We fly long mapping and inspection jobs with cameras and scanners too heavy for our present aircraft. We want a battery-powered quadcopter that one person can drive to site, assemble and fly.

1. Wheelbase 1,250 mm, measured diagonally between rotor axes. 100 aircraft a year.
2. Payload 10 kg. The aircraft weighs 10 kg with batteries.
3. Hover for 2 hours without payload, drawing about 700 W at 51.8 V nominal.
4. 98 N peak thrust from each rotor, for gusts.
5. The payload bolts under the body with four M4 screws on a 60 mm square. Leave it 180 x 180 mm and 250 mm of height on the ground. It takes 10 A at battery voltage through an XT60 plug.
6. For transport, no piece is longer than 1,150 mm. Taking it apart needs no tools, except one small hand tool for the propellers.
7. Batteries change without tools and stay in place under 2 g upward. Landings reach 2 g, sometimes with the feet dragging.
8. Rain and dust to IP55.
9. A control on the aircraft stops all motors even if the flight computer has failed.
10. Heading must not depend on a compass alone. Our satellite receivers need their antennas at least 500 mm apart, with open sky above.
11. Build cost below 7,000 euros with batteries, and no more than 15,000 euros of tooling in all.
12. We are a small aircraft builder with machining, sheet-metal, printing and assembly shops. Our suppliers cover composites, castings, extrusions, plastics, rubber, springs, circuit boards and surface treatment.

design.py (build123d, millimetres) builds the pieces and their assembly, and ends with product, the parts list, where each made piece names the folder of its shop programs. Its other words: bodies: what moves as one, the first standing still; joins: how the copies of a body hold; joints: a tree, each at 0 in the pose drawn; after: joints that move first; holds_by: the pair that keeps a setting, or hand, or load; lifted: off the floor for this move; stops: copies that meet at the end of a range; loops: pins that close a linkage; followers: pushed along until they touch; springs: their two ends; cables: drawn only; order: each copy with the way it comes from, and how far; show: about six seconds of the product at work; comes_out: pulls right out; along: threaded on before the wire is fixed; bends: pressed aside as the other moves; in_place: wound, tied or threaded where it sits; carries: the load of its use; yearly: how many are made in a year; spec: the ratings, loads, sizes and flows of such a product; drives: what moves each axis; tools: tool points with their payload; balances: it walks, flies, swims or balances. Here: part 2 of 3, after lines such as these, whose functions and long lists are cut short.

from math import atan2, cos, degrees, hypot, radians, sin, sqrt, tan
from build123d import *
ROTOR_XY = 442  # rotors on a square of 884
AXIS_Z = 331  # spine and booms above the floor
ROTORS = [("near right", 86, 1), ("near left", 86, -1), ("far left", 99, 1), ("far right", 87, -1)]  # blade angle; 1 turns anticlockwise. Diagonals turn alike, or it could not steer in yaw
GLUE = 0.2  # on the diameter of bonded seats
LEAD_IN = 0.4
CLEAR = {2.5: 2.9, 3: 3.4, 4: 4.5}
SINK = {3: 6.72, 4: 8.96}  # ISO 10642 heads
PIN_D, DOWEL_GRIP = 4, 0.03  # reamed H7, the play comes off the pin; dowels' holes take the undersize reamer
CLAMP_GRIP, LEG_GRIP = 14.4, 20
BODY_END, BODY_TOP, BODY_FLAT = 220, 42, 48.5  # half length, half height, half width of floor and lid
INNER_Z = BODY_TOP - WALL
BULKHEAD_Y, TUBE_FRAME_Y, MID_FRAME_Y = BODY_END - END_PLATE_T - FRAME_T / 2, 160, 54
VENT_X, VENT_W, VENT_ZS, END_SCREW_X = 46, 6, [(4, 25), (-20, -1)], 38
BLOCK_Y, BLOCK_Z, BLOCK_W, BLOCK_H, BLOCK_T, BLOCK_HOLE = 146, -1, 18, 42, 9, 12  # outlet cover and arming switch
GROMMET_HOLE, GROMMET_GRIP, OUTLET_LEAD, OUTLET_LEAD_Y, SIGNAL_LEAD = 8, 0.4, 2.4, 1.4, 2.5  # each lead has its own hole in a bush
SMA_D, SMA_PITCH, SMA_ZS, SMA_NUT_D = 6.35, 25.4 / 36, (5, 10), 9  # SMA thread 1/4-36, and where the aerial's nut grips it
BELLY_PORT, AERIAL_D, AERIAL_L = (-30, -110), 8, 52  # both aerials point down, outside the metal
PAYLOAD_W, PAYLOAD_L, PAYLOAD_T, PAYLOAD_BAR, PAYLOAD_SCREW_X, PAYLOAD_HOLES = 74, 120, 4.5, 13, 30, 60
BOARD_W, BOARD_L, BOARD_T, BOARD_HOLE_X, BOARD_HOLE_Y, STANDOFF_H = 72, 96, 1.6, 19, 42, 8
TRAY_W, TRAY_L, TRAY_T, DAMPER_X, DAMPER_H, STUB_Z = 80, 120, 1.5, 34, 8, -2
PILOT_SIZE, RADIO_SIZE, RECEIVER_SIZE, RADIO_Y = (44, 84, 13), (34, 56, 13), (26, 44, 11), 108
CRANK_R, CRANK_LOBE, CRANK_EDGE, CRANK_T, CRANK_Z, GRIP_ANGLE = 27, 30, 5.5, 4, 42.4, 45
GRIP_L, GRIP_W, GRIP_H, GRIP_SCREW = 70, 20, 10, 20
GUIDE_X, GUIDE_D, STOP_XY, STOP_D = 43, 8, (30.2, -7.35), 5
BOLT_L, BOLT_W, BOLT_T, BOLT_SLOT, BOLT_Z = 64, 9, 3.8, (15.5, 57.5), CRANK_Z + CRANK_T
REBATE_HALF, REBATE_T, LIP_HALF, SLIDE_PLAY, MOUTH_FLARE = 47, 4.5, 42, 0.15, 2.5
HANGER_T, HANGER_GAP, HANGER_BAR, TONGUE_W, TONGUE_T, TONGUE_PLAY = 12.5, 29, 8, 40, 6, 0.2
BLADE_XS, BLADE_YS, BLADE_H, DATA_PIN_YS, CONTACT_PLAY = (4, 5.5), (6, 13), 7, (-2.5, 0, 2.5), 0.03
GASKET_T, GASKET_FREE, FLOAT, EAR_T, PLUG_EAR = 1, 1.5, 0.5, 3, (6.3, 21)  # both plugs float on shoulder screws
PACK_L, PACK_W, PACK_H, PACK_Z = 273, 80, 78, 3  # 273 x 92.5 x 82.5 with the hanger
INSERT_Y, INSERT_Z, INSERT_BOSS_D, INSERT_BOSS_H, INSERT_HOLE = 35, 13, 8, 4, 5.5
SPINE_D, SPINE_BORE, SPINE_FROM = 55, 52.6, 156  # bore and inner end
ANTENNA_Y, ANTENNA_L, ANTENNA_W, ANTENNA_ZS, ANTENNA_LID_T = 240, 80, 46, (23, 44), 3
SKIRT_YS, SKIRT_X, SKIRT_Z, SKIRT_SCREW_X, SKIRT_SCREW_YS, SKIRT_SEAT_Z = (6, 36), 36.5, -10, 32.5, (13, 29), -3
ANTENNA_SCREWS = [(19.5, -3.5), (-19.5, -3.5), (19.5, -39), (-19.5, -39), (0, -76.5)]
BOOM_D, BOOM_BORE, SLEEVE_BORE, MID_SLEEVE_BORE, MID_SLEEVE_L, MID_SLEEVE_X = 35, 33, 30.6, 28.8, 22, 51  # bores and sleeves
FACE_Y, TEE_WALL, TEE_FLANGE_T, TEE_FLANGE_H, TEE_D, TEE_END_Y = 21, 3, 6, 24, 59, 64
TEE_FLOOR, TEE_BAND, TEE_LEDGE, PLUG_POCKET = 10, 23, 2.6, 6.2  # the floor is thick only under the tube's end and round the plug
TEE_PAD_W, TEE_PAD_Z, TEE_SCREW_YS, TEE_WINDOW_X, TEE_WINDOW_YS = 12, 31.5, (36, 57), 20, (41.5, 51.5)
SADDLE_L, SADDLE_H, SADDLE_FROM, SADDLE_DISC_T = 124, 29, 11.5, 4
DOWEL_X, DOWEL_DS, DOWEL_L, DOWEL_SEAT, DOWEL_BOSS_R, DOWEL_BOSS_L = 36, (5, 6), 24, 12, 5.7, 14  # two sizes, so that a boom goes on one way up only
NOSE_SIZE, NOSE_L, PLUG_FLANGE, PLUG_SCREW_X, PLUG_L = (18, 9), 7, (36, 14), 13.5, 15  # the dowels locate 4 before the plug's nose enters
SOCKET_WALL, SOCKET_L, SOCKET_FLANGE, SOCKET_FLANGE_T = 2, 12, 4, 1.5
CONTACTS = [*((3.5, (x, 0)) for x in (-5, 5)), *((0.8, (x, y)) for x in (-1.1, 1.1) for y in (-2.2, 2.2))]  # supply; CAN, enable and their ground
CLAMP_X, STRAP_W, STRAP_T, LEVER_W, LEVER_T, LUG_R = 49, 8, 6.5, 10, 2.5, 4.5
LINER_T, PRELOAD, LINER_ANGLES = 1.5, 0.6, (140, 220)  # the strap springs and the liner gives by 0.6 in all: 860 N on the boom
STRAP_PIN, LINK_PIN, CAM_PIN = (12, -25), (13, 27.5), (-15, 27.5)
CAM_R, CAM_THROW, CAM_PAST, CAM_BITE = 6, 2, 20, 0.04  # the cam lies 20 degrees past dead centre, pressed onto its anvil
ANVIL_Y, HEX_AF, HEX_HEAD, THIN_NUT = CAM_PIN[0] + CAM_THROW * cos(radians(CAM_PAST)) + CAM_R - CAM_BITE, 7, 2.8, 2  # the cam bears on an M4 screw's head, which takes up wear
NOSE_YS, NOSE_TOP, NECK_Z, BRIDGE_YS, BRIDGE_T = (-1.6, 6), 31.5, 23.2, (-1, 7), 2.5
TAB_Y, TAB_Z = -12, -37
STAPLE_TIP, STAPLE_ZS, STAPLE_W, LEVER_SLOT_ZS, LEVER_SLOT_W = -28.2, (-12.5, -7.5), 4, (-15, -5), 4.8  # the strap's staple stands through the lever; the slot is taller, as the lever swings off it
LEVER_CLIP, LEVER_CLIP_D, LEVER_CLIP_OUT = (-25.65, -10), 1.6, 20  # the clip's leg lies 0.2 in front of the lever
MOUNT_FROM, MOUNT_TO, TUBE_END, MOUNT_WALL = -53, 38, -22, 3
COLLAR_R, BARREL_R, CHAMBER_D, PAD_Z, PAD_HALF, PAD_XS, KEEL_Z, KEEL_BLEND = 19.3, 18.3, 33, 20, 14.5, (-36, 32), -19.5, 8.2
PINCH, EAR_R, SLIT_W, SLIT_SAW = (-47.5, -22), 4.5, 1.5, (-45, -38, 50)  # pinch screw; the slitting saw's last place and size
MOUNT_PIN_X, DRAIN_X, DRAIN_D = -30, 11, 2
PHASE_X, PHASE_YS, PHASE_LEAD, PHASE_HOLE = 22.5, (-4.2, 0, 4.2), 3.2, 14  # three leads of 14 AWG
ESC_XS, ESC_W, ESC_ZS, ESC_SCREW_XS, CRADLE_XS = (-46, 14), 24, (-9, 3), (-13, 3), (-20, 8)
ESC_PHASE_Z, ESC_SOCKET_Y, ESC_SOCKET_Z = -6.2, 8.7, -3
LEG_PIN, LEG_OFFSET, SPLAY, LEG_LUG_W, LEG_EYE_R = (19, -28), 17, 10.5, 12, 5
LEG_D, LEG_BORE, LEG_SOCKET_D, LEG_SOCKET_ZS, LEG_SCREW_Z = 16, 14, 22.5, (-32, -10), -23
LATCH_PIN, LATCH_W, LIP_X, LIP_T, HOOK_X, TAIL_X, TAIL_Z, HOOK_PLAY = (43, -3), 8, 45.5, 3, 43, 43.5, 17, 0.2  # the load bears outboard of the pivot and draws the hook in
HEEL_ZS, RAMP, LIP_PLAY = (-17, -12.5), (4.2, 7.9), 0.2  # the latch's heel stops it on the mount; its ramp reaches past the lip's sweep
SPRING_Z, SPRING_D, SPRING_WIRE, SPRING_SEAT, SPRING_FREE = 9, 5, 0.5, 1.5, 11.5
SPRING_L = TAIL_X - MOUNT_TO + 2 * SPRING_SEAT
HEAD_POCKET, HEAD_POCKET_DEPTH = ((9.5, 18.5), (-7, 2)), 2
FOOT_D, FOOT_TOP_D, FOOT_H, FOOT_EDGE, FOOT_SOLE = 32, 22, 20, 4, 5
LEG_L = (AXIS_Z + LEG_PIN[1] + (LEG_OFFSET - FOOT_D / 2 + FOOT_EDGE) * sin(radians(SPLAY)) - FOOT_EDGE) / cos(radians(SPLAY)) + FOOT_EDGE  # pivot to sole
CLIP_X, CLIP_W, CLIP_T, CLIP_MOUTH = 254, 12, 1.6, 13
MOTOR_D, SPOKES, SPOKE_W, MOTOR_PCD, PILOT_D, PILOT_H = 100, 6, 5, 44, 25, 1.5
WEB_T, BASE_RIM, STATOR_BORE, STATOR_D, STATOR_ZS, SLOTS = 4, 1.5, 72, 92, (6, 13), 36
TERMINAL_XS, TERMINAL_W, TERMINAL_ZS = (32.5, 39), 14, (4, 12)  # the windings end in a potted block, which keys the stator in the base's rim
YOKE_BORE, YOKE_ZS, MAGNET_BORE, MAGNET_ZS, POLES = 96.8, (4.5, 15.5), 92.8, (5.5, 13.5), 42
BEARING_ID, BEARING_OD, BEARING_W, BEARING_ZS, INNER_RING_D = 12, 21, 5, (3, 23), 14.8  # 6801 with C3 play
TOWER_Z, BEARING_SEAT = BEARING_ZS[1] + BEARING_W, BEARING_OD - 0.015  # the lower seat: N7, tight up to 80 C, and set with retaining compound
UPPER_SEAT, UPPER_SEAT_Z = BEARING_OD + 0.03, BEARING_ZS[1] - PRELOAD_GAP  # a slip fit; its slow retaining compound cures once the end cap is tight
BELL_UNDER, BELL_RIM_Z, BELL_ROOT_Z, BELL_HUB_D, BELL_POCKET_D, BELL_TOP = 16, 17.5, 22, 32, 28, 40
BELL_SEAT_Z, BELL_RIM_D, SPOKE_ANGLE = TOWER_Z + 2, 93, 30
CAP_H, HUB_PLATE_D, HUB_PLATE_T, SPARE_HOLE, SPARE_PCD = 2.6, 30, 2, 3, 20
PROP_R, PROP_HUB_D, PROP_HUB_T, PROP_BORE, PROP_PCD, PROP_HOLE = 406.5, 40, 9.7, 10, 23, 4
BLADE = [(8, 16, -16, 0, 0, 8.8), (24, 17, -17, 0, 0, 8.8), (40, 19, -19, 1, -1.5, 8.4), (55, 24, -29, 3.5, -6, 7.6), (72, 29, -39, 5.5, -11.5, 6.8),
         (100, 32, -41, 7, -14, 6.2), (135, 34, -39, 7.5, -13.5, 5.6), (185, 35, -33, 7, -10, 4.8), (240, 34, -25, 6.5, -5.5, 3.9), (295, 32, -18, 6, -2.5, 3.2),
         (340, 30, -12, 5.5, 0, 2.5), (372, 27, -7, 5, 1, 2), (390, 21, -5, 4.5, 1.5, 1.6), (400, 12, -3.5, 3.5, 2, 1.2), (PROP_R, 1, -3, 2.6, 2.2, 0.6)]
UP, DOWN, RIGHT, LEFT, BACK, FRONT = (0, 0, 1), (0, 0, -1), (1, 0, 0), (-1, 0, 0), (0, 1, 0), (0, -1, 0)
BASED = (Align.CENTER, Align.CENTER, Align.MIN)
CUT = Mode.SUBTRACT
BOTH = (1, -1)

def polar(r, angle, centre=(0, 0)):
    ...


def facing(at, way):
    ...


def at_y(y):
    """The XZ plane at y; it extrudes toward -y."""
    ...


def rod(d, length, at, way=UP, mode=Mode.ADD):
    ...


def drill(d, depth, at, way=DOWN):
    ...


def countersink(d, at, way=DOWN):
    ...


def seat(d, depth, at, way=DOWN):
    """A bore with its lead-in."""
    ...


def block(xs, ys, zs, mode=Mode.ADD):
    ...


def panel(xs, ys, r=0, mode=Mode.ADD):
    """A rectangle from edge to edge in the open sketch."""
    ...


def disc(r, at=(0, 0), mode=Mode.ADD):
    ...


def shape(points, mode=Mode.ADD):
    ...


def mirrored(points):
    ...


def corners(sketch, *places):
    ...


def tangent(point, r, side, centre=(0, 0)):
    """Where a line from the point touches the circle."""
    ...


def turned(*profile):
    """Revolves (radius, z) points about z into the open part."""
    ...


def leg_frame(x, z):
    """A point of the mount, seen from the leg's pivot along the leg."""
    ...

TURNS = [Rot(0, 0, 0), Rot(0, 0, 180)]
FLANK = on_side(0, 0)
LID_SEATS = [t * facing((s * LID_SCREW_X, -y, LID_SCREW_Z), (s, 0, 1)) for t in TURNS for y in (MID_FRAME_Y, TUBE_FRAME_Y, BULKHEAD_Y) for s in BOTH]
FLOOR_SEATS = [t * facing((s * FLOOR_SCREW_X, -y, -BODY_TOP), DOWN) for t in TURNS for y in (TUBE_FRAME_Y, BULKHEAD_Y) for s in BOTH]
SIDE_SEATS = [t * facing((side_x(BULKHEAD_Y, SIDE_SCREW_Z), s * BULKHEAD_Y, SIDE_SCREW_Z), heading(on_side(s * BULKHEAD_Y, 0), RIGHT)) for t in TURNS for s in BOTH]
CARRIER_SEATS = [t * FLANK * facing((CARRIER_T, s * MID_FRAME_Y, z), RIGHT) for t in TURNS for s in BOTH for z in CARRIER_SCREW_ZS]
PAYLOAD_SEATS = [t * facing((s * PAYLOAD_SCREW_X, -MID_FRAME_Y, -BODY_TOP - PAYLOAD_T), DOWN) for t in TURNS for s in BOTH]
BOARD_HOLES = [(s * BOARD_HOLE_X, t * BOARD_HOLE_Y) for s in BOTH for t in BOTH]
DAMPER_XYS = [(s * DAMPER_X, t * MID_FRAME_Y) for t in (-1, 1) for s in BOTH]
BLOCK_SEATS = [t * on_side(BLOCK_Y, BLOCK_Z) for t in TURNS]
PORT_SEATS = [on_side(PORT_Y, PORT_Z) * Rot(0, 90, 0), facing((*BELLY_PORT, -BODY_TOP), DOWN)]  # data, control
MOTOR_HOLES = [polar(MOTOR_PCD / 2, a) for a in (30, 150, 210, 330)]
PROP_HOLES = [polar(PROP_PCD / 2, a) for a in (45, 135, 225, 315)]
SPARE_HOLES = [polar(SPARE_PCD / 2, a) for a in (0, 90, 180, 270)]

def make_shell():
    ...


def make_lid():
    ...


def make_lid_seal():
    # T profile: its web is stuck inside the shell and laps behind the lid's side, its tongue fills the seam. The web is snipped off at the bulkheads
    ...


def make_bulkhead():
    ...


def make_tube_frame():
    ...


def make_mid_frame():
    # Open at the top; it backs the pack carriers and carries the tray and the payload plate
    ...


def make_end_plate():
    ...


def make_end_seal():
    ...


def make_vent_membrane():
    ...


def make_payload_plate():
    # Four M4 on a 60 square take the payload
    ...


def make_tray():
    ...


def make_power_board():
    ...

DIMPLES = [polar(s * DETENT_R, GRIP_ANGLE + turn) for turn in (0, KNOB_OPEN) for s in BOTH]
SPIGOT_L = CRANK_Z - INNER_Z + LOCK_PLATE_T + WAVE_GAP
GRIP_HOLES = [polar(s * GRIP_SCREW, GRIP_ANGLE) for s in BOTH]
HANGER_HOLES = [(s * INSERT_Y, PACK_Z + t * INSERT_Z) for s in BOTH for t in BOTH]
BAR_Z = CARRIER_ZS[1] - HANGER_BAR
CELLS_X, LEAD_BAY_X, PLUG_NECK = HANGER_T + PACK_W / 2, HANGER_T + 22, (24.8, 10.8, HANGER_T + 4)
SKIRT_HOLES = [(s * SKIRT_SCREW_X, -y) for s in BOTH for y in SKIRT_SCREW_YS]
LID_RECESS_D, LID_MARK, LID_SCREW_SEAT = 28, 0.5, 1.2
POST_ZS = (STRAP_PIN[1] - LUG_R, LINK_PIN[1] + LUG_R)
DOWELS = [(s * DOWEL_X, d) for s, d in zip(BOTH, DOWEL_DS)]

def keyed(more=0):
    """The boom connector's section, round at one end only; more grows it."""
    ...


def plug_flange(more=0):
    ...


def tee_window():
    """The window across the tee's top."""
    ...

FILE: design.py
def make_tee():
    back, r, h = FACE_Y + TEE_FLANGE_T, TEE_D / 2, TEE_FLANGE_H / 2
    near, far = CLAMP_X - CLAMP_GRIP / 2, CLAMP_X + CLAMP_GRIP / 2
    with BuildPart() as tee:
        with BuildSketch(at_y(TEE_END_Y)):
            pad = (TEE_PAD_W / 2, TEE_PAD_Z)
            disc(r)
            shape(mirrored([tangent(pad, r, -1), pad]))
        extrude(amount=TEE_END_Y - FACE_Y)
        with BuildSketch(at_y(back)) as flange:
            disc(r)
            panel((-far, far), (-h, h))
            for s in BOTH:
                panel((s * near, s * far), POST_ZS)
            fillet(corners(flange, *((s * x, t * h) for s in BOTH for t in BOTH for x in (sqrt(r * r - h * h), near))), 4.2)
        extrude(amount=TEE_FLANGE_T)
        with BuildSketch(at_y(FACE_Y + DOWEL_BOSS_L)) as bosses:
            disc(r)
            SlotCenterToCenter(2 * DOWEL_X, 2 * DOWEL_BOSS_R)
            fillet(corners(bosses, *((s * r, t * DOWEL_BOSS_R) for s in BOTH for t in BOTH)), 4.2)
        extrude(amount=DOWEL_BOSS_L - TEE_FLANGE_T)
        for s in BOTH:
            x = s * CLAMP_X
            block((x - LEVER_W / 2, x + LEVER_W / 2), (LINK_PIN[0] - LUG_R, FACE_Y), (LINK_PIN[1] - LUG_R, POST_ZS[1]))
            for t in BOTH:
                block((x + t * (STRAP_W / 2 + 0.1), x + t * CLAMP_GRIP / 2), (STRAP_PIN[0] - LUG_R, FACE_Y), (POST_ZS[0], STRAP_PIN[1] + LUG_R))
            for pin in (LINK_PIN, STRAP_PIN):
                drill(PIN_D, CLAMP_GRIP, (s * far, *pin), (-s, 0, 0))
            drill(3, TEE_FLOOR, (s * PLUG_SCREW_X, FACE_Y, 0), BACK)
        for x, d in DOWELS:
            seat(d - DOWEL_GRIP, DOWEL_SEAT, (x, FACE_Y, 0), BACK)
            drill(d - 0.2, DOWEL_BOSS_L, (x, FACE_Y, 0), BACK)
        seat(SPINE_D + GLUE, TEE_END_Y - FACE_Y - TEE_FLOOR, (0, TEE_END_Y, 0), FRONT)
        with BuildSketch(at_y(FACE_Y + TEE_FLOOR)) as pockets:
            disc((SPINE_D + GLUE) / 2 - TEE_LEDGE)
            Rectangle(SPINE_D, TEE_BAND, mode=CUT)
            fillet([v for v in pockets.vertices() if abs(v.Y) > 1], 5)
        extrude(amount=TEE_FLOOR - TEE_WALL, mode=CUT)
        extrude(at_y(FACE_Y) * plug_flange(FLOAT + 0.1), PLUG_POCKET, BACK, mode=CUT)
        extrude(at_y(FACE_Y) * keyed(FLOAT + 0.1), TEE_FLOOR, BACK, mode=CUT)
        extrude(tee_window(), TEE_PAD_Z, mode=CUT)
        for y in TEE_SCREW_YS:
            drill(3, 6, (0, y, TEE_PAD_Z))
    return tee.part


def make_saddle():
    with BuildPart() as saddle:
        with BuildSketch(at_y(FACE_Y)) as face:
            Rectangle(SADDLE_L, SADDLE_H)
            disc(TEE_D / 2)
            fillet(corners(face, *((s * TEE_D / 2, t * SADDLE_H / 2) for s in BOTH for t in BOTH)), 5)
        extrude(amount=SADDLE_DISC_T)
        block((-SADDLE_L / 2, SADDLE_L / 2), (SADDLE_FROM, FACE_Y), (-SADDLE_H / 2, SADDLE_H / 2))
        drill(BOOM_D + GLUE, SADDLE_L, (-SADDLE_L / 2, 0, 0), RIGHT)
        extrude(at_y(FACE_Y) * keyed(SOCKET_WALL + 0.05), FACE_Y, mode=CUT)
        extrude(at_y(FACE_Y) * keyed(SOCKET_FLANGE + 0.1), SOCKET_FLANGE_T, mode=CUT)
        for x, d in DOWELS:
            seat(d + 0.1, FACE_Y, (x, FACE_Y, 0), FRONT)
    return saddle.part


STRAP_ANGLE = degrees(atan2(STRAP_PIN[1], STRAP_PIN[0]))
STRAP_BED, BED_CENTRE = BOOM_D / 2 + LINER_T, polar(PRELOAD, STRAP_ANGLE + 90)  # the bed lies where the cam has swung it


def make_strap_liner():
    with BuildPart() as liner:  # it lies only where the strap closes square onto the boom
        with BuildSketch():
            disc(STRAP_BED, BED_CENTRE)
            disc(STRAP_BED - LINER_T, BED_CENTRE, CUT)
            shape([(0, 0), *(polar(BOOM_D, a) for a in LINER_ANGLES)], Mode.INTERSECT)
        extrude(amount=STRAP_W / 2, both=True)
    return liner.part


def make_strap():
    r, back, (face_y, tip_y) = BOOM_D / 2, BOOM_D / 2 + STRAP_T, NOSE_YS
    heel = polar(r, STRAP_ANGLE)
    with BuildPart() as strap:
        with BuildSketch() as face:
            disc(back)
            shape([(0, 0), (0, 2 * r), (2 * r, 2 * r), (2 * r, 0), polar(2 * r, STRAP_ANGLE)], CUT)
            panel((CAM_PIN[0], face_y), (NECK_Z, NOSE_TOP), mode=CUT)
            disc(CAM_R + CAM_THROW + 0.3, CAM_PIN, CUT)
            shape([(face_y, STRAP_BED), (tip_y, STRAP_BED + 2.5), (tip_y, NOSE_TOP), (face_y + 0.6, NOSE_TOP), (face_y, NOSE_TOP - 0.6)])
            shape([heel, (0, -back), tangent((0, -back), LUG_R - 0.2, 1, STRAP_PIN), STRAP_PIN, tangent(heel, LUG_R - 0.2, -1, STRAP_PIN)])
            disc(LUG_R - 0.2, STRAP_PIN)
            disc(STRAP_BED, BED_CENTRE, CUT)
            fillet(corners(face, (face_y, NECK_Z)), 0.8)
            disc(PIN_D / 2, STRAP_PIN, CUT)
        extrude(amount=STRAP_W / 2, both=True)
        drill(4, tip_y - face_y, (face_y, CAM_PIN[1], 0), RIGHT)
        with BuildSketch() as staple:
            disc(back)
            panel((STAPLE_TIP, -r), STAPLE_ZS)
            fillet(corners(staple, *((-sqrt(back * back - z * z), z) for z in STAPLE_ZS)), 1)
            panel((STAPLE_TIP, -20), (STAPLE_ZS[0] - 3, STAPLE_ZS[1] + 3), mode=Mode.INTERSECT)
        extrude(amount=STAPLE_W / 2, both=True)
        drill(LEVER_CLIP_D + 0.1, STRAP_W, (*LEVER_CLIP, STRAP_W / 2))
    return strap.part


def make_cam_lever():
    inner = BOOM_D / 2 + STRAP_T + 0.03
    outer, cam = inner + LEVER_T, polar(CAM_THROW, CAM_PAST, CAM_PIN)
    knee = (TAB_Y - LEVER_T / 2, -sqrt(outer**2 - (TAB_Y - LEVER_T / 2) ** 2))
    x, y = tangent(cam, outer - CAM_R, 1)
    flank = degrees(atan2(y, x))  # where the straight back runs into the bow
    with BuildPart() as lever:
        with BuildSketch() as face:
            disc(outer)
            panel((TAB_Y + LEVER_T / 2, outer), (-outer, outer), mode=CUT)
            shape([polar(outer, flank), polar(CAM_R, flank, cam), cam, polar(CAM_R, -45, cam), polar(2 * CAM_R, -135, polar(CAM_R, -45, cam))])
            disc(CAM_R, cam)
            panel((TAB_Y - LEVER_T / 2, TAB_Y + LEVER_T / 2), (TAB_Z, -inner / 2), 1)
            disc(inner, mode=CUT)
            fillet(corners(face, knee), 4)
            disc(PIN_D / 2, CAM_PIN, CUT)
        extrude(amount=LEVER_W / 2, both=True)
        with BuildSketch(Plane.YZ.offset(-30)):  # slot for the strap's staple
            panel(LEVER_SLOT_ZS, (-LEVER_SLOT_W / 2, LEVER_SLOT_W / 2), 1)
        extrude(amount=15, mode=CUT)
    return lever.part


def make_lever_clip():
    # One leg runs through the staple in front of the lever, the other grips the staple's end
    (x, y), r = LEVER_CLIP, LEVER_CLIP_D / 2
    with BuildPart() as clip:
        rod(LEVER_CLIP_D, 18, (x, y, -7))
        block((STAPLE_TIP - LEVER_CLIP_D, STAPLE_TIP), (y - r, y + r), (-3, 11))
        block((STAPLE_TIP - LEVER_CLIP_D - 0.4, x + r + 0.4), (y - r - 0.4, y + r + 0.4), (10, 12))
    return clip.part


def make_link():
    with BuildPart() as link:
        with BuildSketch():
            SlotCenterPoint(((CAM_PIN[0] + LINK_PIN[0]) / 2, CAM_PIN[1]), CAM_PIN, 2 * LUG_R)
            panel(BRIDGE_YS, (NOSE_TOP, NOSE_TOP + BRIDGE_T))
            with Locations(CAM_PIN, LINK_PIN):
                Circle(PIN_D / 2, mode=CUT)
        extrude(amount=CLAMP_GRIP / 2, both=True)
        with BuildSketch():
            Rectangle(100, 100)
            panel(BRIDGE_YS, (NOSE_TOP, NOSE_TOP + BRIDGE_T), mode=CUT)
        extrude(amount=LEVER_W / 2 + 0.1, both=True, mode=CUT)
    return link.part


PIN_HEAD_D, PIN_HEAD_H, PIN_PLAY, CLIP_GROOVE_D, CLIP_GROOVE_W, PIN_TIP = 7, 1.5, 0.1, 3.2, 0.7, 1.5  # groove for DIN 6799 3.2


def pivot_pin(grip):
    r, groove = PIN_D / 2 - 0.02, -grip - PIN_PLAY
    end = groove - CLIP_GROOVE_W - PIN_TIP
    with BuildPart() as pin:
        turned((0, PIN_HEAD_H), (PIN_HEAD_D / 2 - LEAD_IN, PIN_HEAD_H), (PIN_HEAD_D / 2, PIN_HEAD_H - LEAD_IN), (PIN_HEAD_D / 2, 0), (r, 0), (r, groove), (CLIP_GROOVE_D / 2, groove),
               (CLIP_GROOVE_D / 2, groove - CLIP_GROOVE_W), (r, groove - CLIP_GROOVE_W), (r, end + LEAD_IN), (r - LEAD_IN, end), (0, end))
    return pin.part


def make_clamp_pin():
    return pivot_pin(CLAMP_GRIP)


def make_leg_pin():
    return pivot_pin(LEG_GRIP)


PLUG_FLANGE_Z = PLUG_POCKET - GASKET_T - EAR_T  # the plug's and the socket's z runs from the tee's face toward the body


def make_tee_plug():
    # The live side: its contacts lie inside the nose. It floats by 0.5 on two shoulder screws, and comes out from the front
    with BuildPart() as plug:
        extrude(Pos(0, 0, -NOSE_L) * keyed(), NOSE_L + PLUG_L)
        chamfer(plug.edges().group_by(Axis.Z)[0], 0.8)
        extrude(Pos(0, 0, PLUG_FLANGE_Z) * plug_flange(), EAR_T)
        for s in BOTH:
            drill(PIN_D + 2 * FLOAT, EAR_T, (s * PLUG_SCREW_X, 0, PLUG_FLANGE_Z), UP)
        for d, (x, y) in CONTACTS:
            drill(d + 2 * CONTACT_PLAY, NOSE_L, (x, y, -NOSE_L), UP)
    return plug.part


def make_plug_gasket():
    with BuildPart() as gasket:
        with BuildSketch(Plane.XY.offset(PLUG_POCKET - (GASKET_T + GASKET_FREE) / 2)):
            add(plug_flange())
            add(keyed(), mode=CUT)
            for s in BOTH:
                disc(PIN_D / 2, (s * PLUG_SCREW_X, 0), CUT)
        extrude(amount=GASKET_FREE)
    return gasket.part


def make_boom_socket():
    with BuildPart() as socket:  # its pins are shrouded
        extrude(keyed(SOCKET_WALL), -SOCKET_L)
        extrude(keyed(SOCKET_FLANGE), -SOCKET_FLANGE_T)
        extrude(keyed(0.1), -NOSE_L - 0.2, mode=CUT)
        loft([keyed(0.1 + LEAD_IN), Pos(0, 0, -LEAD_IN) * keyed(0.1)], ruled=True, mode=CUT)
        for d, (x, y) in CONTACTS:
            rod(d, NOSE_L - 1.8, (x, y, -NOSE_L - 0.2))
    return socket.part


# ---------------------------------------------------------------- booms
def make_boom_tube():
    half = ROTOR_XY + TUBE_END
    with BuildPart() as tube:
        rod(BOOM_D, 2 * half, (-half, 0, 0), RIGHT)
        drill(BOOM_BORE, 2 * half, (-half, 0, 0), RIGHT)
        extrude(Plane.XZ * keyed(SOCKET_WALL + 0.3), BOOM_D, BACK, mode=CUT)
        for x, d in DOWELS:
            drill(d + 0.5, BOOM_D, (x, 0, 0), BACK)
        for s in BOTH:
            drill(2.6, BOOM_D, (s * (ROTOR_XY + MOUNT_PIN_X), 0, 0), UP)
    return tube.part


def make_mid_sleeve():
    # One under each strap keeps it from crushing the boom. It goes in dry, up to a jig pin in the dowel's hole, and the glue is injected there
    with BuildPart() as sleeve:
        rod(BOOM_BORE - GLUE, MID_SLEEVE_L, (-MID_SLEEVE_L / 2, 0, 0), RIGHT)
        drill(MID_SLEEVE_BORE, MID_SLEEVE_L, (-MID_SLEEVE_L / 2, 0, 0), RIGHT)
    return sleeve.part


def make_end_sleeve():
    with BuildPart() as sleeve:
        rod(BOOM_BORE - GLUE, TUBE_END - MOUNT_FROM, (MOUNT_FROM, 0, 0), RIGHT)
        drill(SLEEVE_BORE, TUBE_END - MOUNT_FROM, (MOUNT_FROM, 0, 0), RIGHT)
        drill(2.6, BOOM_D, (MOUNT_PIN_X, 0, 0), UP)
    return sleeve.part


def mount_section(r, pad):
    """A round barrel that blends into the keel below, with the motor's pad above."""
    half, corner = LEG_GRIP / 2, (PAD_HALF, PAD_Z)
    with BuildSketch() as section:
        disc(r)
        panel((-half, half), (LEG_PIN[1] - LEG_EYE_R - 1, 0))
        fillet(corners(section, *mirrored([(half, -sqrt(r * r - half * half))])), KEEL_BLEND)
        if pad:
            shape(mirrored([tangent(corner, r, -1), corner]))
    return section.sketch


def make_motor_mount():
    stations = [(MOUNT_FROM, COLLAR_R, False), (PAD_XS[0], COLLAR_R, True), (TUBE_END + 2, BARREL_R, True), (PAD_XS[1], BARREL_R, False), (MOUNT_TO,)]
    with BuildPart() as mount:
        for (x, r, pad), after in zip(stations, stations[1:]):
            extrude(Plane.YZ.offset(x) * mount_section(r, pad), after[0] - x, RIGHT)
        with BuildSketch(Plane.XZ) as ears:  # the keel stays deep only as pinch ears and the leg's fork
            panel((MOUNT_FROM - 1, MOUNT_TO + 1), (KEEL_Z, PAD_Z + 1))
            panel((MOUNT_FROM - 1, PINCH[0] + EAR_R), (PINCH[1] - EAR_R, KEEL_Z))
            panel((LEG_PIN[0] - LEG_EYE_R, LEG_PIN[0] + LEG_EYE_R), (LEG_PIN[1], KEEL_Z))
            disc(LEG_EYE_R, LEG_PIN)
            fillet(corners(ears, (PINCH[0] + EAR_R, KEEL_Z), (LEG_PIN[0] - LEG_EYE_R, KEEL_Z), (LEG_PIN[0] + LEG_EYE_R, KEEL_Z)), 4.2)
            fillet(corners(ears, (PINCH[0] + EAR_R, PINCH[1] - EAR_R)), 2)
        extrude(amount=BOOM_D, both=True, mode=Mode.INTERSECT)
        block((0, MOUNT_TO), (-LEG_LUG_W / 2 - 0.1, LEG_LUG_W / 2 + 0.1), (KEEL_Z - 20, KEEL_Z), CUT)
        for s in BOTH:  # the latch's fork
            block((MOUNT_TO, LATCH_PIN[0] + LUG_R), (s * (LATCH_W / 2 + 0.1), s * CLAMP_GRIP / 2), (LATCH_PIN[1] - LUG_R, LATCH_PIN[1] + LUG_R))
        seat(BOOM_D + 0.05, TUBE_END - MOUNT_FROM, (MOUNT_FROM, 0, 0), RIGHT)
        drill(CHAMBER_D, MOUNT_TO - MOUNT_WALL - MOUNT_FROM, (MOUNT_FROM, 0, 0), RIGHT)
        with BuildSketch(Plane.XZ):
            x, z, d = SLIT_SAW
            SlotCenterPoint((x - d / 2, z), (x, z), d)
        extrude(amount=SLIT_W / 2, both=True, mode=CUT)
        drill(CLEAR[3], LEG_GRIP, (PINCH[0], 0, PINCH[1]), FRONT)
        drill(6, LEG_GRIP, (PINCH[0], -LEG_GRIP / 2, PINCH[1]), FRONT)
        drill(3, LEG_GRIP, (PINCH[0], 0, PINCH[1]), BACK)
        for x, z in (LEG_PIN, LATCH_PIN):
            drill(PIN_D, LEG_GRIP, (x, LEG_GRIP / 2, z), FRONT)
        seat(PILOT_D + 0.05, PILOT_H + 0.2, (0, 0, PAD_Z))
        for x, y in MOTOR_HOLES:
            drill(4, 10, (x, y, PAD_Z))
        drill(2.5, 6, (MOUNT_PIN_X, 0, PAD_Z))
        drill(PHASE_HOLE, 8, (PHASE_X, 0, PAD_Z))
        drill(DRAIN_D, 6, (DRAIN_X, 0, KEEL_Z), UP)
        for x in ESC_SCREW_XS:
            drill(CLEAR[3], 6, (x, 0, KEEL_Z), UP)
        drill(SPRING_D + 0.5, SPRING_SEAT, (MOUNT_TO, 0, SPRING_Z), LEFT)
    return mount.part


def make_speed_controller():
    # A flat potted unit of 60 x 24 x 12. Its sockets face the mount's mouth: three 3.5 bullets for the phases, XT30 for the supply, JST-GH for CAN and enable
    with BuildPart() as esc:
        block(ESC_XS, (-ESC_W / 2, ESC_W / 2), ESC_ZS)
        fillet(esc.edges().filter_by(Axis.X), 1)
        for y in PHASE_YS:
            drill(3.5, 2, (ESC_XS[0], y, ESC_PHASE_Z), RIGHT)
        for y, wide, high in ((-ESC_SOCKET_Y, 5, 10), (ESC_SOCKET_Y, 4.4, 7)):
            block((ESC_XS[0], ESC_XS[0] + 2), (y - wide / 2, y + wide / 2), (ESC_SOCKET_Z - high / 2, ESC_SOCKET_Z + high / 2), CUT)
    return esc.part


def make_controller_cradle():
    # Lies in the mount's bore and leads the controller's heat into it; z runs along the boom
    with BuildPart() as cradle:
        with BuildSketch(Plane.XY.offset(CRADLE_XS[0])):
            disc(CHAMBER_D / 2)
            panel((-ESC_W / 2, ESC_W / 2), (-CHAMBER_D, ESC_ZS[0]), mode=Mode.INTERSECT)
        extrude(amount=CRADLE_XS[1] - CRADLE_XS[0])
        for z in ESC_SCREW_XS:
            drill(3, CHAMBER_D / 2, (0, ESC_ZS[0], z), FRONT)
    return cradle.part


def make_leg_clip():
    # Lies flat: y is up, the boom's axis at the origin
    bed, leg, r = (BOOM_D + GLUE) / 2, (0, LEG_PIN[1] - LEG_OFFSET), LEG_D / 2 + 0.05
    lip = leg[1] - sqrt(r * r - (CLIP_MOUTH / 2) ** 2)
    with BuildPart() as clip:
        with BuildSketch():
            disc(bed + CLIP_T)
            shape([(0, 0), (30, -30), (-30, -30)], Mode.INTERSECT)
            for s in BOTH:  # two webs down to the jaws
                shape([(s * x, y) for x, y in ((8, -16), (8 - CLIP_T, -16), (1.5, -26), (1.5, leg[1]), (1.5 + CLIP_T, leg[1]), (1.5 + CLIP_T, -26))])
            disc(bed, mode=CUT)
            disc(r + CLIP_T, leg)
            panel((-r - 3, r + 3), (lip - r, lip), mode=CUT)
            disc(r, leg, CUT)
            for s in BOTH:  # lead-in lips
                shape([(s * x, lip + z) for x, z in ((CLIP_MOUTH / 2, 0), (CLIP_MOUTH / 2 + 2, -4), (CLIP_MOUTH / 2 + 3.5, -3.3), (CLIP_MOUTH / 2 + 1.7, 0.5))])
        extrude(amount=CLIP_W)
    return clip.part


# ---------------------------------------------------------------- legs: the pivot at the origin, z up along the leg
def head_pocket():
    with BuildSketch() as pocket:
        panel(*HEAD_POCKET, 2.5)
    return pocket.sketch


def make_leg_head():
    bottom, top = LEG_SOCKET_ZS
    inner, outer = LEG_OFFSET - LEG_SOCKET_D / 2 + 2, LEG_OFFSET + 5
    crown = [leg_frame(x, z) for x, z in ((LIP_X - 4.5, KEEL_Z - LIP_T), (LIP_X, KEEL_Z - LIP_T), (LIP_X, KEEL_Z), (LEG_PIN[0] + 10, KEEL_Z))]
    with BuildPart() as head:
        with BuildSketch(Plane.XZ) as face:
            shape([(0, 0), (0, -LEG_EYE_R), (inner, -LEG_EYE_R), (inner, top), (outer, top), *crown, polar(LEG_EYE_R, 100)])
            disc(LEG_EYE_R)
            fillet(corners(face, crown[0], (inner, -LEG_EYE_R)), 1.7)
            fillet(corners(face, crown[1]), 0.8)
            fillet(corners(face, crown[2]), 1.5)
            disc(PIN_D / 2, mode=CUT)
        extrude(amount=LEG_LUG_W / 2, both=True)
        for s in BOTH:
            extrude(at_y(s * LEG_LUG_W / 2) * head_pocket(), s * HEAD_POCKET_DEPTH, mode=CUT)
        rod(LEG_SOCKET_D, top - bottom, (LEG_OFFSET, 0, bottom))
        seat(LEG_D + GLUE, top - bottom - 2, (LEG_OFFSET, 0, bottom), UP)
        drill(3, LEG_SOCKET_D, (LEG_OFFSET, 0, LEG_SCREW_Z), FRONT)
    return head.part


def make_leg_tube():
    with BuildPart() as tube:
        length = LEG_L - FOOT_SOLE + LEG_SOCKET_ZS[1] - 2
        rod(LEG_D, length, (0, 0, LEG_SOCKET_ZS[1] - 2), DOWN)
        drill(LEG_BORE, LEG_L, (0, 0, 0))
        drill(3.1, LEG_D, (0, 0, LEG_SCREW_Z), FRONT)
    return tube.part


def make_foot():
    with BuildPart() as foot:
        with BuildSketch(Plane.XZ):
            edge = (FOOT_D / 2 - FOOT_EDGE, FOOT_EDGE)
            shape([(0, 0), (edge[0], 0), tangent((FOOT_TOP_D / 2, FOOT_H), FOOT_EDGE, -1, edge), (FOOT_TOP_D / 2, FOOT_H), (0, FOOT_H)])
            disc(FOOT_EDGE, edge)
        revolve(axis=Axis.Z)
        drill(LEG_D - 0.6, FOOT_H, (0, 0, FOOT_SOLE), UP)
        countersink(LEG_D + 1, (0, 0, FOOT_H))
    return foot.part


def make_latch():
    # Lies flat in the mount's x and z: a thumb on the tail swings the hook from under the head's lip
    hook, shank, back = KEEL_Z - LIP_T - HOOK_PLAY, LIP_X + LIP_PLAY, LIP_X + 3.5
    toe = hook - 0.5 - RAMP[1]
    outline = [(TAIL_X, TAIL_Z), (TAIL_X, HEEL_ZS[1] + 2), (MOUNT_TO, HEEL_ZS[1]), (MOUNT_TO, HEEL_ZS[0]), (shank, HEEL_ZS[0]), (shank, hook), (HOOK_X, hook), (HOOK_X, hook - 0.5),
               (HOOK_X + RAMP[0], toe), (back, toe), (back, LATCH_PIN[1]), (back - 1.5, SPRING_Z), (back, TAIL_Z)]
    with BuildPart() as latch:
        with BuildSketch():
            shape(outline)
            disc(LUG_R - 0.3, LATCH_PIN)
            disc(PIN_D / 2, LATCH_PIN, CUT)
        extrude(amount=LATCH_W / 2, both=True)
        drill(SPRING_D + 0.5, SPRING_SEAT, (TAIL_X, SPRING_Z, 0), RIGHT)
    return latch.part


def make_latch_spring():
    with BuildPart() as spring:
        rod(SPRING_D, SPRING_L, (0, 0, 0))
        drill(SPRING_D - 2 * SPRING_WIRE, SPRING_L, (0, 0, 0), UP)
    return spring.part


# ---------------------------------------------------------------- motors and propellers
def spoke_windows(inner, outer, width, corner):
    """The openings between the spokes, of which one lies at SPOKE_ANGLE."""
    with BuildSketch() as windows:
        disc(outer)
        disc(inner, mode=CUT)
        with PolarLocations(outer / 2, SPOKES, SPOKE_ANGLE):
            Rectangle(outer + 2, width, mode=CUT)
        fillet(windows.vertices(), corner)
    return windows.sketch


def make_motor_base():
    rim, tower, bore = (STATOR_BORE - 0.05) / 2, PILOT_D / 2, BEARING_SEAT / 2
    with BuildPart() as base:
        turned((bore, -PILOT_H), (tower, -PILOT_H), (tower, 0), (rim + 1.3, 0), (rim + 1.3, STATOR_ZS[0]), (rim, STATOR_ZS[0]), (rim, STATOR_ZS[1]), (rim - BASE_RIM, STATOR_ZS[1]),
               (rim - BASE_RIM, WEB_T), (tower, WEB_T), (tower, TOWER_Z), (bore - 1, TOWER_Z), (bore - 1, BEARING_ZS[0] + BEARING_W), (bore, BEARING_ZS[0] + BEARING_W))
        seat(UPPER_SEAT, TOWER_Z - UPPER_SEAT_Z, (0, 0, TOWER_Z))
        seat(BEARING_SEAT, BEARING_W, (0, 0, -PILOT_H), UP)
        block((TERMINAL_XS[0], MOTOR_D), (-TERMINAL_W / 2 - 0.2, TERMINAL_W / 2 + 0.2), (TERMINAL_ZS[0] - 0.5, TOWER_Z), CUT)  # for the windings' terminals
        extrude(spoke_windows(tower + 3, rim - BASE_RIM, 7.5, 2.5), WEB_T, mode=CUT)
        for x, y in MOTOR_HOLES:
            drill(CLEAR[4], WEB_T, (x, y, WEB_T))
    return base.part


def make_stator():
    # Laminated core of 92 x 7 with 36 wound teeth
    (low, high), bore, r = STATOR_ZS, STATOR_BORE / 2, STATOR_D / 2
    with BuildPart() as stator:
        turned((bore, low), (r, low), (r, high), (bore, high))
        with BuildSketch(Plane.YZ.offset(bore + 2.2), mode=Mode.PRIVATE) as coil:
            panel((-2.8, 2.8), (low - 2, high + 2), 2.2)
        winding = extrude(coil.sketch, r - bore - 3.2, mode=Mode.PRIVATE)
        with PolarLocations(0, SLOTS):
            add(winding)
        block(TERMINAL_XS, (-TERMINAL_W / 2, TERMINAL_W / 2), TERMINAL_ZS)
    return stator.part


def make_magnet_ring():
    with BuildPart() as ring:
        turned((YOKE_BORE / 2, YOKE_ZS[0]), (MOTOR_D / 2, YOKE_ZS[0]), (MOTOR_D / 2, YOKE_ZS[1]), (YOKE_BORE / 2, YOKE_ZS[1]))
        with BuildSketch(Plane.XY.offset(MAGNET_ZS[0])):
            with PolarLocations((MAGNET_BORE + YOKE_BORE + 1) / 4, POLES):
                Rectangle((YOKE_BORE + 1 - MAGNET_BORE) / 2, 5.6)
        extrude(amount=MAGNET_ZS[1] - MAGNET_ZS[0])
    return ring.part


BELL_SPIGOT_R, BELL_SPIGOT_Z = (YOKE_BORE - 0.05) / 2, MAGNET_ZS[1] + 0.2


def make_bell():
    r, hub, rim, pocket = MOTOR_D / 2, BELL_HUB_D / 2, BELL_RIM_D / 2, BELL_POCKET_D / 2
    with BuildPart() as bell:
        turned((BEARING_ID / 2, BELL_SEAT_Z), (pocket, BELL_SEAT_Z), (pocket, BELL_UNDER), (rim, BELL_UNDER), (rim, BELL_SPIGOT_Z), (BELL_SPIGOT_R, BELL_SPIGOT_Z), (BELL_SPIGOT_R, YOKE_ZS[1]),
               (r, YOKE_ZS[1]), (r, BELL_RIM_Z - 0.6), (r - 0.6, BELL_RIM_Z), (rim, BELL_RIM_Z), (hub, BELL_ROOT_Z), (hub, BELL_TOP), (BEARING_ID / 2, BELL_TOP))
        seat(BEARING_ID, 1, (0, 0, BELL_SEAT_Z), UP)
        extrude(spoke_windows(hub + 1, rim - 0.5, SPOKE_W, 2.5), BELL_TOP, mode=CUT)
        for x, y in PROP_HOLES:
            drill(3, BELL_TOP - BELL_SEAT_Z, (x, y, BELL_TOP))
    return bell.part


SHAFT_ZS, SHAFT_BORE = (BEARING_ZS[0] + 0.3, BELL_TOP + PROP_HUB_T - 0.2), 3.3


def make_motor_shaft():
    # Journal 12 for two 6801 bearings, press seat for the bell, pilot for the propeller's 10 bore
    (low, high), r, press, pilot, c = SHAFT_ZS, BEARING_ID / 2, BEARING_ID / 2 + 0.02, (PROP_BORE - 0.05) / 2, LEAD_IN
    with BuildPart() as shaft:
        turned((SHAFT_BORE / 2, low), (r - c, low), (r, low + c), (r, TOWER_Z), (INNER_RING_D / 2, TOWER_Z), (INNER_RING_D / 2, BELL_SEAT_Z), (press, BELL_SEAT_Z), (press, BELL_TOP - 0.2 - c),
               (press - c, BELL_TOP - 0.2), (pilot, BELL_TOP - 0.2), (pilot, high - c), (pilot - c, high), (SHAFT_BORE / 2, high))
        drill(4, 10, (0, 0, low), UP)
        drill(4, 10, (0, 0, high))
    return shaft.part


SPACER_L, SPACER_BORE = BEARING_ZS[1] - BEARING_ZS[0] - BEARING_W, 12.2


def make_bearing_spacer():
    with BuildPart() as spacer:
        turned((SPACER_BORE / 2, 0), (INNER_RING_D / 2, 0), (INNER_RING_D / 2, SPACER_L), (SPACER_BORE / 2, SPACER_L))
    return spacer.part


def make_end_cap():
    with BuildPart() as cap:  # on each motor's shaft and on the lock's spigot
        rod(INNER_RING_D, CAP_H, (0, 0, 0))
        drill(CLEAR[4], CAP_H, (0, 0, CAP_H))
        countersink(SINK[4], (0, 0, CAP_H))
    return cap.part


def make_hub_plate():
    with BuildPart() as plate:
        rod(HUB_PLATE_D, HUB_PLATE_T, (0, 0, 0))
        chamfer(plate.edges().sort_by(Axis.Z)[-1], LEAD_IN)
        drill(CLEAR[4], HUB_PLATE_T, (0, 0, 0), UP)
        for x, y in PROP_HOLES:
            drill(CLEAR[3], HUB_PLATE_T, (x, y, 0), UP)
        for x, y in SPARE_HOLES:
            drill(SPARE_HOLE, HUB_PLATE_T, (x, y, 0), UP)
    return plate.part


def blade_section(r, lead, trail, lead_z, trail_z, thick, hand):
    """An aerofoil at radius r, which fills out to a rounded bar at the hub."""
    root = min(max((70 - r) / 46, 0), 1)
    faces = []
    for side in BOTH:
        points = []
        for k in range(11):
            u = (1 - cos(radians(18 * k))) / 2
            foil, bar = 1.3 * sqrt(u) * (1 - u), (4 * u * (1 - u)) ** 0.3 / 2
            rise = side * thick * (foil + (bar - foil) * root) + 0.16 * (lead - trail) * u * (1 - u) * (1 - root)
            points.append((r, hand * (lead + (trail - lead) * u), PROP_HUB_T / 2 + lead_z + (trail_z - lead_z) * u + rise))
        faces.append(Edge.make_spline(points, parameters=list(range(11))))
    return Wire(faces)

def even_rows(rows, count=36):
    """Rows at even steps along the leading edge, on smooth curves through the given ones."""
    steps = [hypot(b[0] - a[0], b[1] - a[1]) for a, b in zip(rows, rows[1:])]
    rates = [[(v - u) / h for u, v in zip(a, b)] for a, b, h in zip(rows, rows[1:], steps)]
    slopes = [rates[0], *([2 * p * q / (p + q) if p * q > 0 else 0 for p, q in zip(a, b)] for a, b in zip(rates, rates[1:])), rates[-1]]
    for i in range(count):
        s, k = i * sum(steps) / (count - 1), 0
        while k < len(steps) - 1 and s > steps[k]:
            s, k = s - steps[k], k + 1
        t, h = s / steps[k], steps[k]
        yield [(1 + 2 * t) * (1 - t) ** 2 * a + t * (1 - t) ** 2 * h * p + t * t * (3 - 2 * t) * b + t * t * (t - 1) * h * q for a, b, p, q in zip(rows[k], rows[k + 1], slopes[k], slopes[k + 1])]


def propeller(hand):
    blade = Solid.make_loft([blade_section(*row, hand) for row in even_rows(BLADE)])
    with BuildPart() as prop:
        rod(PROP_HUB_D, PROP_HUB_T, (0, 0, 0))
        with PolarLocations(0, 2):
            add(blade)
        drill(PROP_BORE, PROP_HUB_T, (0, 0, 0), UP)
        for x, y in PROP_HOLES:
            drill(PROP_HOLE, PROP_HUB_T, (x, y, 0), UP)
    return prop.part


def make_propeller_ccw():
    return propeller(1)


def make_propeller_cw():
    return propeller(-1)


# ---------------------------------------------------------------- bought electrics and standard parts
def unit(size, sockets):
    """A cased unit on z = 0, with keyed JST-GH sockets at the given x in both ends."""
    w, length, h = size
    with BuildPart() as case:
        with BuildSketch():
            RectangleRounded(w, length, 3)
        extrude(amount=h)
        for s in BOTH:
            for x in sockets:
                block((x - 3.5, x + 3.5), (s * length / 2, s * (length / 2 - 2)), (h / 2 - 2.2, h / 2 + 2.2), CUT)
    return case.part


def make_arming_switch():
    with BuildPart() as switch:
        block((0, BLOCK_T - 2), (-BLOCK_W / 2, BLOCK_W / 2), (-BLOCK_H / 2, BLOCK_H / 2))
        chamfer(switch.faces().sort_by(Axis.X)[-1].edges(), 1.5)
        rod(BLOCK_HOLE - 0.6, BLOCK_T + 10, (BLOCK_T, 0, BLOCK_H / 6), LEFT)
        block((-10, -8), (-3.5, 3.5), (BLOCK_H / 6 - 2.2, BLOCK_H / 6 + 2.2), CUT)  # keyed JST-GH socket
    return switch.part


def make_antenna_port():
    with BuildPart() as port:
        turned((0, -9), (3, -9), (3, 0), (9, 0), (9, 3), (8, 4), (SMA_D / 2, 4), (SMA_D / 2, SMA_ZS[1]), (0, SMA_ZS[1]))
    return port.part


def aerial(way):
    """An SMA nut on z, and a whip that leaves it that way."""
    low, high = SMA_ZS
    root = Vector(0, 0, high + SMA_NUT_D / 2)
    with BuildPart() as part:
        rod(SMA_NUT_D, high - low + SMA_NUT_D + 1, (0, 0, low))
        with Locations(facing(root, way)):
            Cone(AERIAL_D / 2, AERIAL_D / 2 - 0.8, AERIAL_L, align=BASED)
        fillet(part.edges().sort_by(Axis(root, way))[-1], 2)
        drill(SMA_D, high - low, (0, 0, low), UP)
    return part.part


def bush(d, length, lead, ys):
    """A slit rubber bush for a hole of d, with a hole for each lead."""
    with BuildPart() as part:
        rod(d + GROMMET_GRIP, length, (0, 0, 0), DOWN)
        for y in ys:
            drill(lead, length, (0, y, 0))
    return part.part


def xt60_section(more=0):
    with BuildSketch() as section:
        shape(mirrored([(4 + more, -8 - more), (4 + more, 5), (1.5, 8 + more)]))
    return section.sketch


def make_payload_plug():
    with BuildPart() as plug:  # XT60, its leads at the top
        extrude(xt60_section(), -24)
        for s in BOTH:
            drill(3.5, 8, (0, s * 3.6, -24), UP)
    return plug.part


def make_plug_cap():
    with BuildPart() as cap:  # keeps rain off the outlet's contacts
        with BuildSketch(Plane.XY.offset(-17)):
            RectangleRounded(10.4, 18.4, 1.5)
        extrude(amount=-9)
        extrude(Pos(0, 0, -17) * xt60_section(-0.1), -7, mode=CUT)
    return cap.part


def make_standoff():
    with BuildPart() as standoff:
        with BuildSketch():
            RegularPolygon(5.5 / 2, 6, major_radius=False)
            Circle(3 / 2, mode=CUT)
        extrude(amount=STANDOFF_H)
    return standoff.part


def make_damper():
    with BuildPart() as damper:
        turned((0, -5), (1.5, -5), (1.5, 0), (4, 0), (3.2, DAMPER_H / 2), (4, DAMPER_H), (1.5, DAMPER_H), (1.5, 3), (0, 3))
    return damper.part


HEADS = {"ISO4762": {3: (5.5, 3, 2.5), 4: (7, 4, 3)}, "ISO7380": {2.5: (4.7, 1.4, 1.5), 3: (5.7, 1.65, 2), 4: (7.6, 2.2, 2.5)}, "ISO10642": {3: (SINK[3], 0, 2), 4: (SINK[4], 0, 2.5)}}


def key_socket(across, top, depth):
    with BuildSketch(Plane.XY.offset(top)) as socket:
        RegularPolygon(across / 2, 6, major_radius=False)
    extrude(socket.sketch, -depth, mode=CUT)


def screw(name):
    kind, size = name.split(" M")
    d, length = map(float, size.split("x"))
    head, high, key = HEADS[kind][d]
    r, h = d / 2, head / 2
    crown = {"ISO4762": [(r, 0), (h, 0), (h, 0.9 * high), (0.9 * h, high)], "ISO7380": [(r, 0), (h, 0), (h, 0.15 * high), (0.91 * h, 0.4 * high), (0.7 * h, 0.76 * high), (0.42 * h, high)],
             "ISO10642": [(r, r - h), (h, 0)]}[kind]
    with BuildPart() as part:
        turned((0, -length), (0.78 * r, -length), (r, 0.12 * d - length), *crown, (0, high))
        key_socket(key, high, 0.35 * d)
    return part.part


def hexagon(height):
    with BuildSketch() as section:
        RegularPolygon(HEX_AF / 2, 6, major_radius=False)
    extrude(section.sketch, height)


def make_adjuster():
    with BuildPart() as part:
        turned((0, -10), (1.55, -10), (2, -9.5), (2, 0), (0, 0))
        hexagon(HEX_HEAD)
    return part.part


def make_lock_nut():
    with BuildPart() as part:
        hexagon(THIN_NUT)
        drill(4, THIN_NUT, (0, 0, 0), UP)
    return part.part


def make_shoulder_screw():
    with BuildPart() as part:  # the shoulder stands on z = 0
        turned((0, -3.5), (1.5, -3.5), (1.5, 0), (1.98, 0), (1.98, 4), (3.5, 4), (3.5, 5.6), (3.1, 6), (0, 6))
        key_socket(2, 6, 1.5)
    return part.part


def ring(bore, outside, height):
    with BuildPart() as part:
        turned((bore / 2, 0), (outside / 2, 0), (outside / 2, height), (bore / 2, height))
    return part.part


def dowel(d, length):
    with BuildPart() as part:
        rod(d, length, (0, 0, 0))
        chamfer(part.edges().filter_by(GeomType.CIRCLE), d / 10)
    return part.part


def make_e_clip():
    with BuildPart() as clip:
        with BuildSketch():
            disc(3.5)
            disc(CLIP_GROOVE_D / 2, mode=CUT)
            panel((0, 4), (-1.4, 1.4), mode=CUT)
        extrude(amount=0.6)
    return clip.part


# ---------------------------------------------------------------- where everything stands
BODY = Pos(0, 0, AXIS_Z)
ENDS = [BODY * t for t in TURNS]  # near, far
FLANKS = [e * FLANK for e in ENDS]  # right, left
BOOMS = [e * Pos(0, -ROTOR_XY, 0) for e in ENDS]
CORNERS = [b * t * Pos(ROTOR_XY, 0, 0) for b in BOOMS for t in TURNS]  # in the order of ROTORS
MOTORS = [c * Pos(0, 0, PAD_Z) for c in CORNERS]
SPINNERS = [Pos(m.position) * Rot(0, 0, angle) for m, (_, angle, _) in zip(MOTORS, ROTORS)]
LEGS = [c * Pos(LEG_PIN[0], 0, LEG_PIN[1]) * Rot(0, -SPLAY, 0) for c in CORNERS]
UPRIGHT, ACROSS = Rot(90, 0, 0), Location(Plane.YZ)  # stand a flat piece in the XZ or the YZ plane
LATCHES = [c * UPRIGHT for c in CORNERS]
CLAMPS = [b * Pos(s * CLAMP_X, 0, 0) * ACROSS for b in BOOMS for s in BOTH]
END_PLATES = [e * Pos(0, -BODY_END, 0) * Rot(0, 0, 180) * UPRIGHT for e in ENDS]
ANTENNAS = [e * Pos(0, -ANTENNA_Y, 0) for e in ENDS]
CASES = [f * Pos(HANGER_T + PACK_W / 2, 0, PACK_Z) * Rot(s * 90, 0, 0) for f in FLANKS for s in BOTH]
GRIP = BODY * Pos(0, 0, BOLT_Z) * Rot(0, 0, GRIP_ANGLE)
BOARD = BODY * Pos(0, 0, STANDOFF_H - INNER_Z)
TRAY = BODY * Pos(0, 0, STUB_Z + DAMPER_H)
PILOT = TRAY * Pos(0, 0, TRAY_T)
RADIO, RECEIVER = (BODY * Pos(0, s * RADIO_Y, -INNER_Z) for s in BOTH)
OUTLET, SWITCH = (BODY * place for place in BLOCK_SEATS)
OUTLET_AXIS = OUTLET * Pos(0, 0, BLOCK_H / 6) * Rot(0, 90, 0)
PORTS = [BODY * place for place in PORT_SEATS]
CONNECTORS = [b * Pos(0, FACE_Y, 0) * Rot(-90, 0, 0) for b in BOOMS]
CELLS = [f * Pos(CELLS_X, 0, PACK_Z) for f in FLANKS]
PAYLOAD_PLUG = Pos(66, BLOCK_Y + 4, 224)


def pin_place(frame, xy, grip, flip):
    """A pivot pin through a flat piece, its head on one side."""
    return frame * Pos(*xy, 0) * Rot(180 * flip, 0, 0) * Pos(0, 0, grip / 2)


def clip_place(pin, grip):
    return pin * Pos(0, 0, -grip - PIN_PLAY - 0.65)


STRAP_PINS, LINK_PINS, CAM_PINS = ([pin_place(c, xy, CLAMP_GRIP, k % 2 == 0) for k, c in enumerate(CLAMPS)] for xy in (STRAP_PIN, LINK_PIN, CAM_PIN))
LATCH_PINS = [pin_place(c, LATCH_PIN, CLAMP_GRIP, k % 2) for k, c in enumerate(LATCHES)]
LEG_PINS = [pin_place(c, LEG_PIN, LEG_GRIP, k % 2) for k, c in enumerate(LATCHES)]
CLAMP_PINS = STRAP_PINS + LINK_PINS + CAM_PINS + LATCH_PINS
E_CLIPS = [clip_place(p, CLAMP_GRIP) for p in CLAMP_PINS] + [clip_place(p, LEG_GRIP) for p in LEG_PINS]
END_CAPS = [s * facing((0, 0, BEARING_ZS[0]), DOWN) for s in SPINNERS] + [BODY * facing((0, 0, CRANK_Z - SPIGOT_L), DOWN)]
INSERTS = [f * facing((HANGER_T - INSERT_BOSS_H, y, z), LEFT) for f in FLANKS for y, z in HANGER_HOLES] + [GRIP * facing((s * GRIP_SCREW, 0, 0), DOWN) for s in BOTH]
SHOULDER_SCREWS = [*(e * Pos(x, 0, BOLT_Z) for x in (CRANK_R, GUIDE_X) for e in ENDS), *(f * facing((PLUG_EAR[0], s * PLUG_EAR[1], BAR_Z), DOWN) for f in FLANKS for s in BOTH),
                   *(c * facing((s * PLUG_SCREW_X, 0, PLUG_POCKET), DOWN) for c in CONNECTORS for s in BOTH)]
DETENTS = [BODY * Pos(x, y, 0) for x, y in DIMPLES[:2]]
ADJUSTERS, LOCK_NUTS = ([c * Pos(y, CAM_PIN[1], 0) * Rot(0, -90, 0) for c in CLAMPS] for y in (ANVIL_Y + HEX_HEAD, NOSE_YS[0]))
SPINE_DOWELS = [e * Pos(0, -y, INNER_Z - 16.5) for e in ENDS for y in (TUBE_FRAME_Y, BULKHEAD_Y)]
BOOM_DOWELS, KEY_DOWELS = ([c * Pos(x, 0, DOWEL_SEAT - DOWEL_L) for c in CONNECTORS] for x, _ in DOWELS)
# Carrier, hanger and grip screws meet ASA or PC-ABS: they go in dry, locked and sealed by an all-round nylon patch, DIN 267-28
# Propeller and hub screws come out for transport: they have the same patch, and are renewed after five fittings
SCREWS = {  # all others go in with medium thread locker, which also seals those through the skin
    "Lid screw": ("ISO7380 M2.5x6", [BODY * s for s in LID_SEATS]),
    "Floor screw": ("ISO7380 M3x6", [BODY * s for s in FLOOR_SEATS]),
    "Side screw": ("ISO7380 M2.5x5", [BODY * s for s in SIDE_SEATS]),
    "End plate screw": ("ISO7380 M2.5x5", [p * facing((s * END_SCREW_X, 0, 0), DOWN) for p in END_PLATES for s in BOTH]),
    "Carrier screw": ("ISO7380 M3x16", [BODY * s for s in CARRIER_SEATS]),
    "Payload plate screw": ("ISO7380 M4x12", [BODY * s for s in PAYLOAD_SEATS]),
    "Standoff screw": ("ISO7380 M3x5", [BODY * facing((x, y, -BODY_TOP), DOWN) for x, y in BOARD_HOLES]),
    "Board screw": ("ISO7380 M3x5", [BOARD * Pos(x, y, BOARD_T) for x, y in BOARD_HOLES]),
    "Tray screw": ("ISO7380 M3x5", [PILOT * Pos(x, y, 0) for x, y in DAMPER_XYS]),
    "Grip screw": ("ISO10642 M3x8", [BODY * facing((x, y, CRANK_Z), DOWN) for x, y in GRIP_HOLES]),
    "Hanger screw": ("ISO10642 M3x12", [f * facing((SLIDE_PLAY, y, z), LEFT) for f in FLANKS for y, z in HANGER_HOLES]),
    "Yoke screw": ("ISO4762 M3x12", [a * Pos(x, y, SKIRT_SEAT_Z) for a in ANTENNAS for x, y in SKIRT_HOLES]),
    "Antenna lid screw": ("ISO7380 M2.5x6", [a * Pos(x, y, ANTENNA_ZS[1] + ANTENNA_LID_T - LID_SCREW_SEAT) for a in ANTENNAS for x, y in ANTENNA_SCREWS]),
    "Tee screw": ("ISO7380 M3x6", [b * Pos(0, y, TEE_PAD_Z) for b in BOOMS for y in TEE_SCREW_YS]),
    "Pinch screw": ("ISO4762 M3x20", [c * facing((PINCH[0], -LEG_GRIP / 2, PINCH[1]), FRONT) for c in CORNERS]),
    "Mount pin screw": ("ISO7380 M2.5x5", [c * Pos(MOUNT_PIN_X, 0, PAD_Z) for c in CORNERS]),
    "Controller screw": ("ISO7380 M3x8", [c * facing((x, 0, KEEL_Z), DOWN) for c in CORNERS for x in ESC_SCREW_XS]),
    "Motor screw": ("ISO4762 M4x10", [m * Pos(x, y, WEB_T) for m in MOTORS for x, y in MOTOR_HOLES]),
    "Cap screw": ("ISO10642 M4x10", [c * Pos(0, 0, CAP_H) for c in END_CAPS]),
    "Propeller screw": ("ISO4762 M3x20", [s * Pos(x, y, BELL_TOP + PROP_HUB_T + HUB_PLATE_T) for s in SPINNERS for x, y in PROP_HOLES]),
    "Hub screw": ("ISO7380 M4x8", [s * Pos(0, 0, BELL_TOP + PROP_HUB_T + HUB_PLATE_T) for s in SPINNERS]),
    "Leg screw": ("ISO7380 M3x5", [g * facing((LEG_OFFSET, -LEG_SOCKET_D / 2, LEG_SCREW_Z), FRONT) for g in LEGS]),
}


def copies(piece, places):
    return [place * piece for place in places]


def screws(name):
    return copies(screw(SCREWS[name][0]), SCREWS[name][1])


def each(places, *offsets):
    return [place * offset for place in places for offset in offsets]


if __name__ == "__main__":
    assembly = Compound(children=[
        BODY * make_shell(),  # Body shell-1
        BODY * make_lid(),  # Lid-1
        *copies(make_lid_seal(), ENDS),  # Lid seal
        *copies(make_end_plate(), END_PLATES),  # End plate
        *copies(make_end_seal(), END_PLATES),  # End seal
        *copies(make_vent_membrane(), each(END_PLATES, *(Pos(s * VENT_X, 0, 0) for s in BOTH))),  # Vent membrane
        *copies(make_bulkhead(), each(ENDS, Pos(0, -BULKHEAD_Y, 0) * Rot(0, 0, 180) * UPRIGHT)),  # Bulkhead
        *copies(make_tube_frame(), each(ENDS, Pos(0, -TUBE_FRAME_Y, 0) * UPRIGHT)),  # Tube frame
        *copies(make_mid_frame(), each(ENDS, Pos(0, -MID_FRAME_Y, 0) * UPRIGHT)),  # Mid frame
        BODY * Pos(0, 0, -BODY_TOP - PAYLOAD_T) * make_payload_plate(),  # Payload plate-1
        *copies(make_standoff(), [BODY * Pos(x, y, -INNER_Z) for x, y in BOARD_HOLES]),  # Standoff
        BOARD * make_power_board(),  # Power board-1
        *copies(make_damper(), [BODY * Pos(x, y, STUB_Z) for x, y in DAMPER_XYS]),  # Damper
        TRAY * make_tray(),  # Avionics tray-1
        PILOT * unit(PILOT_SIZE, (-15, -5, 5, 15)),  # Autopilot-1
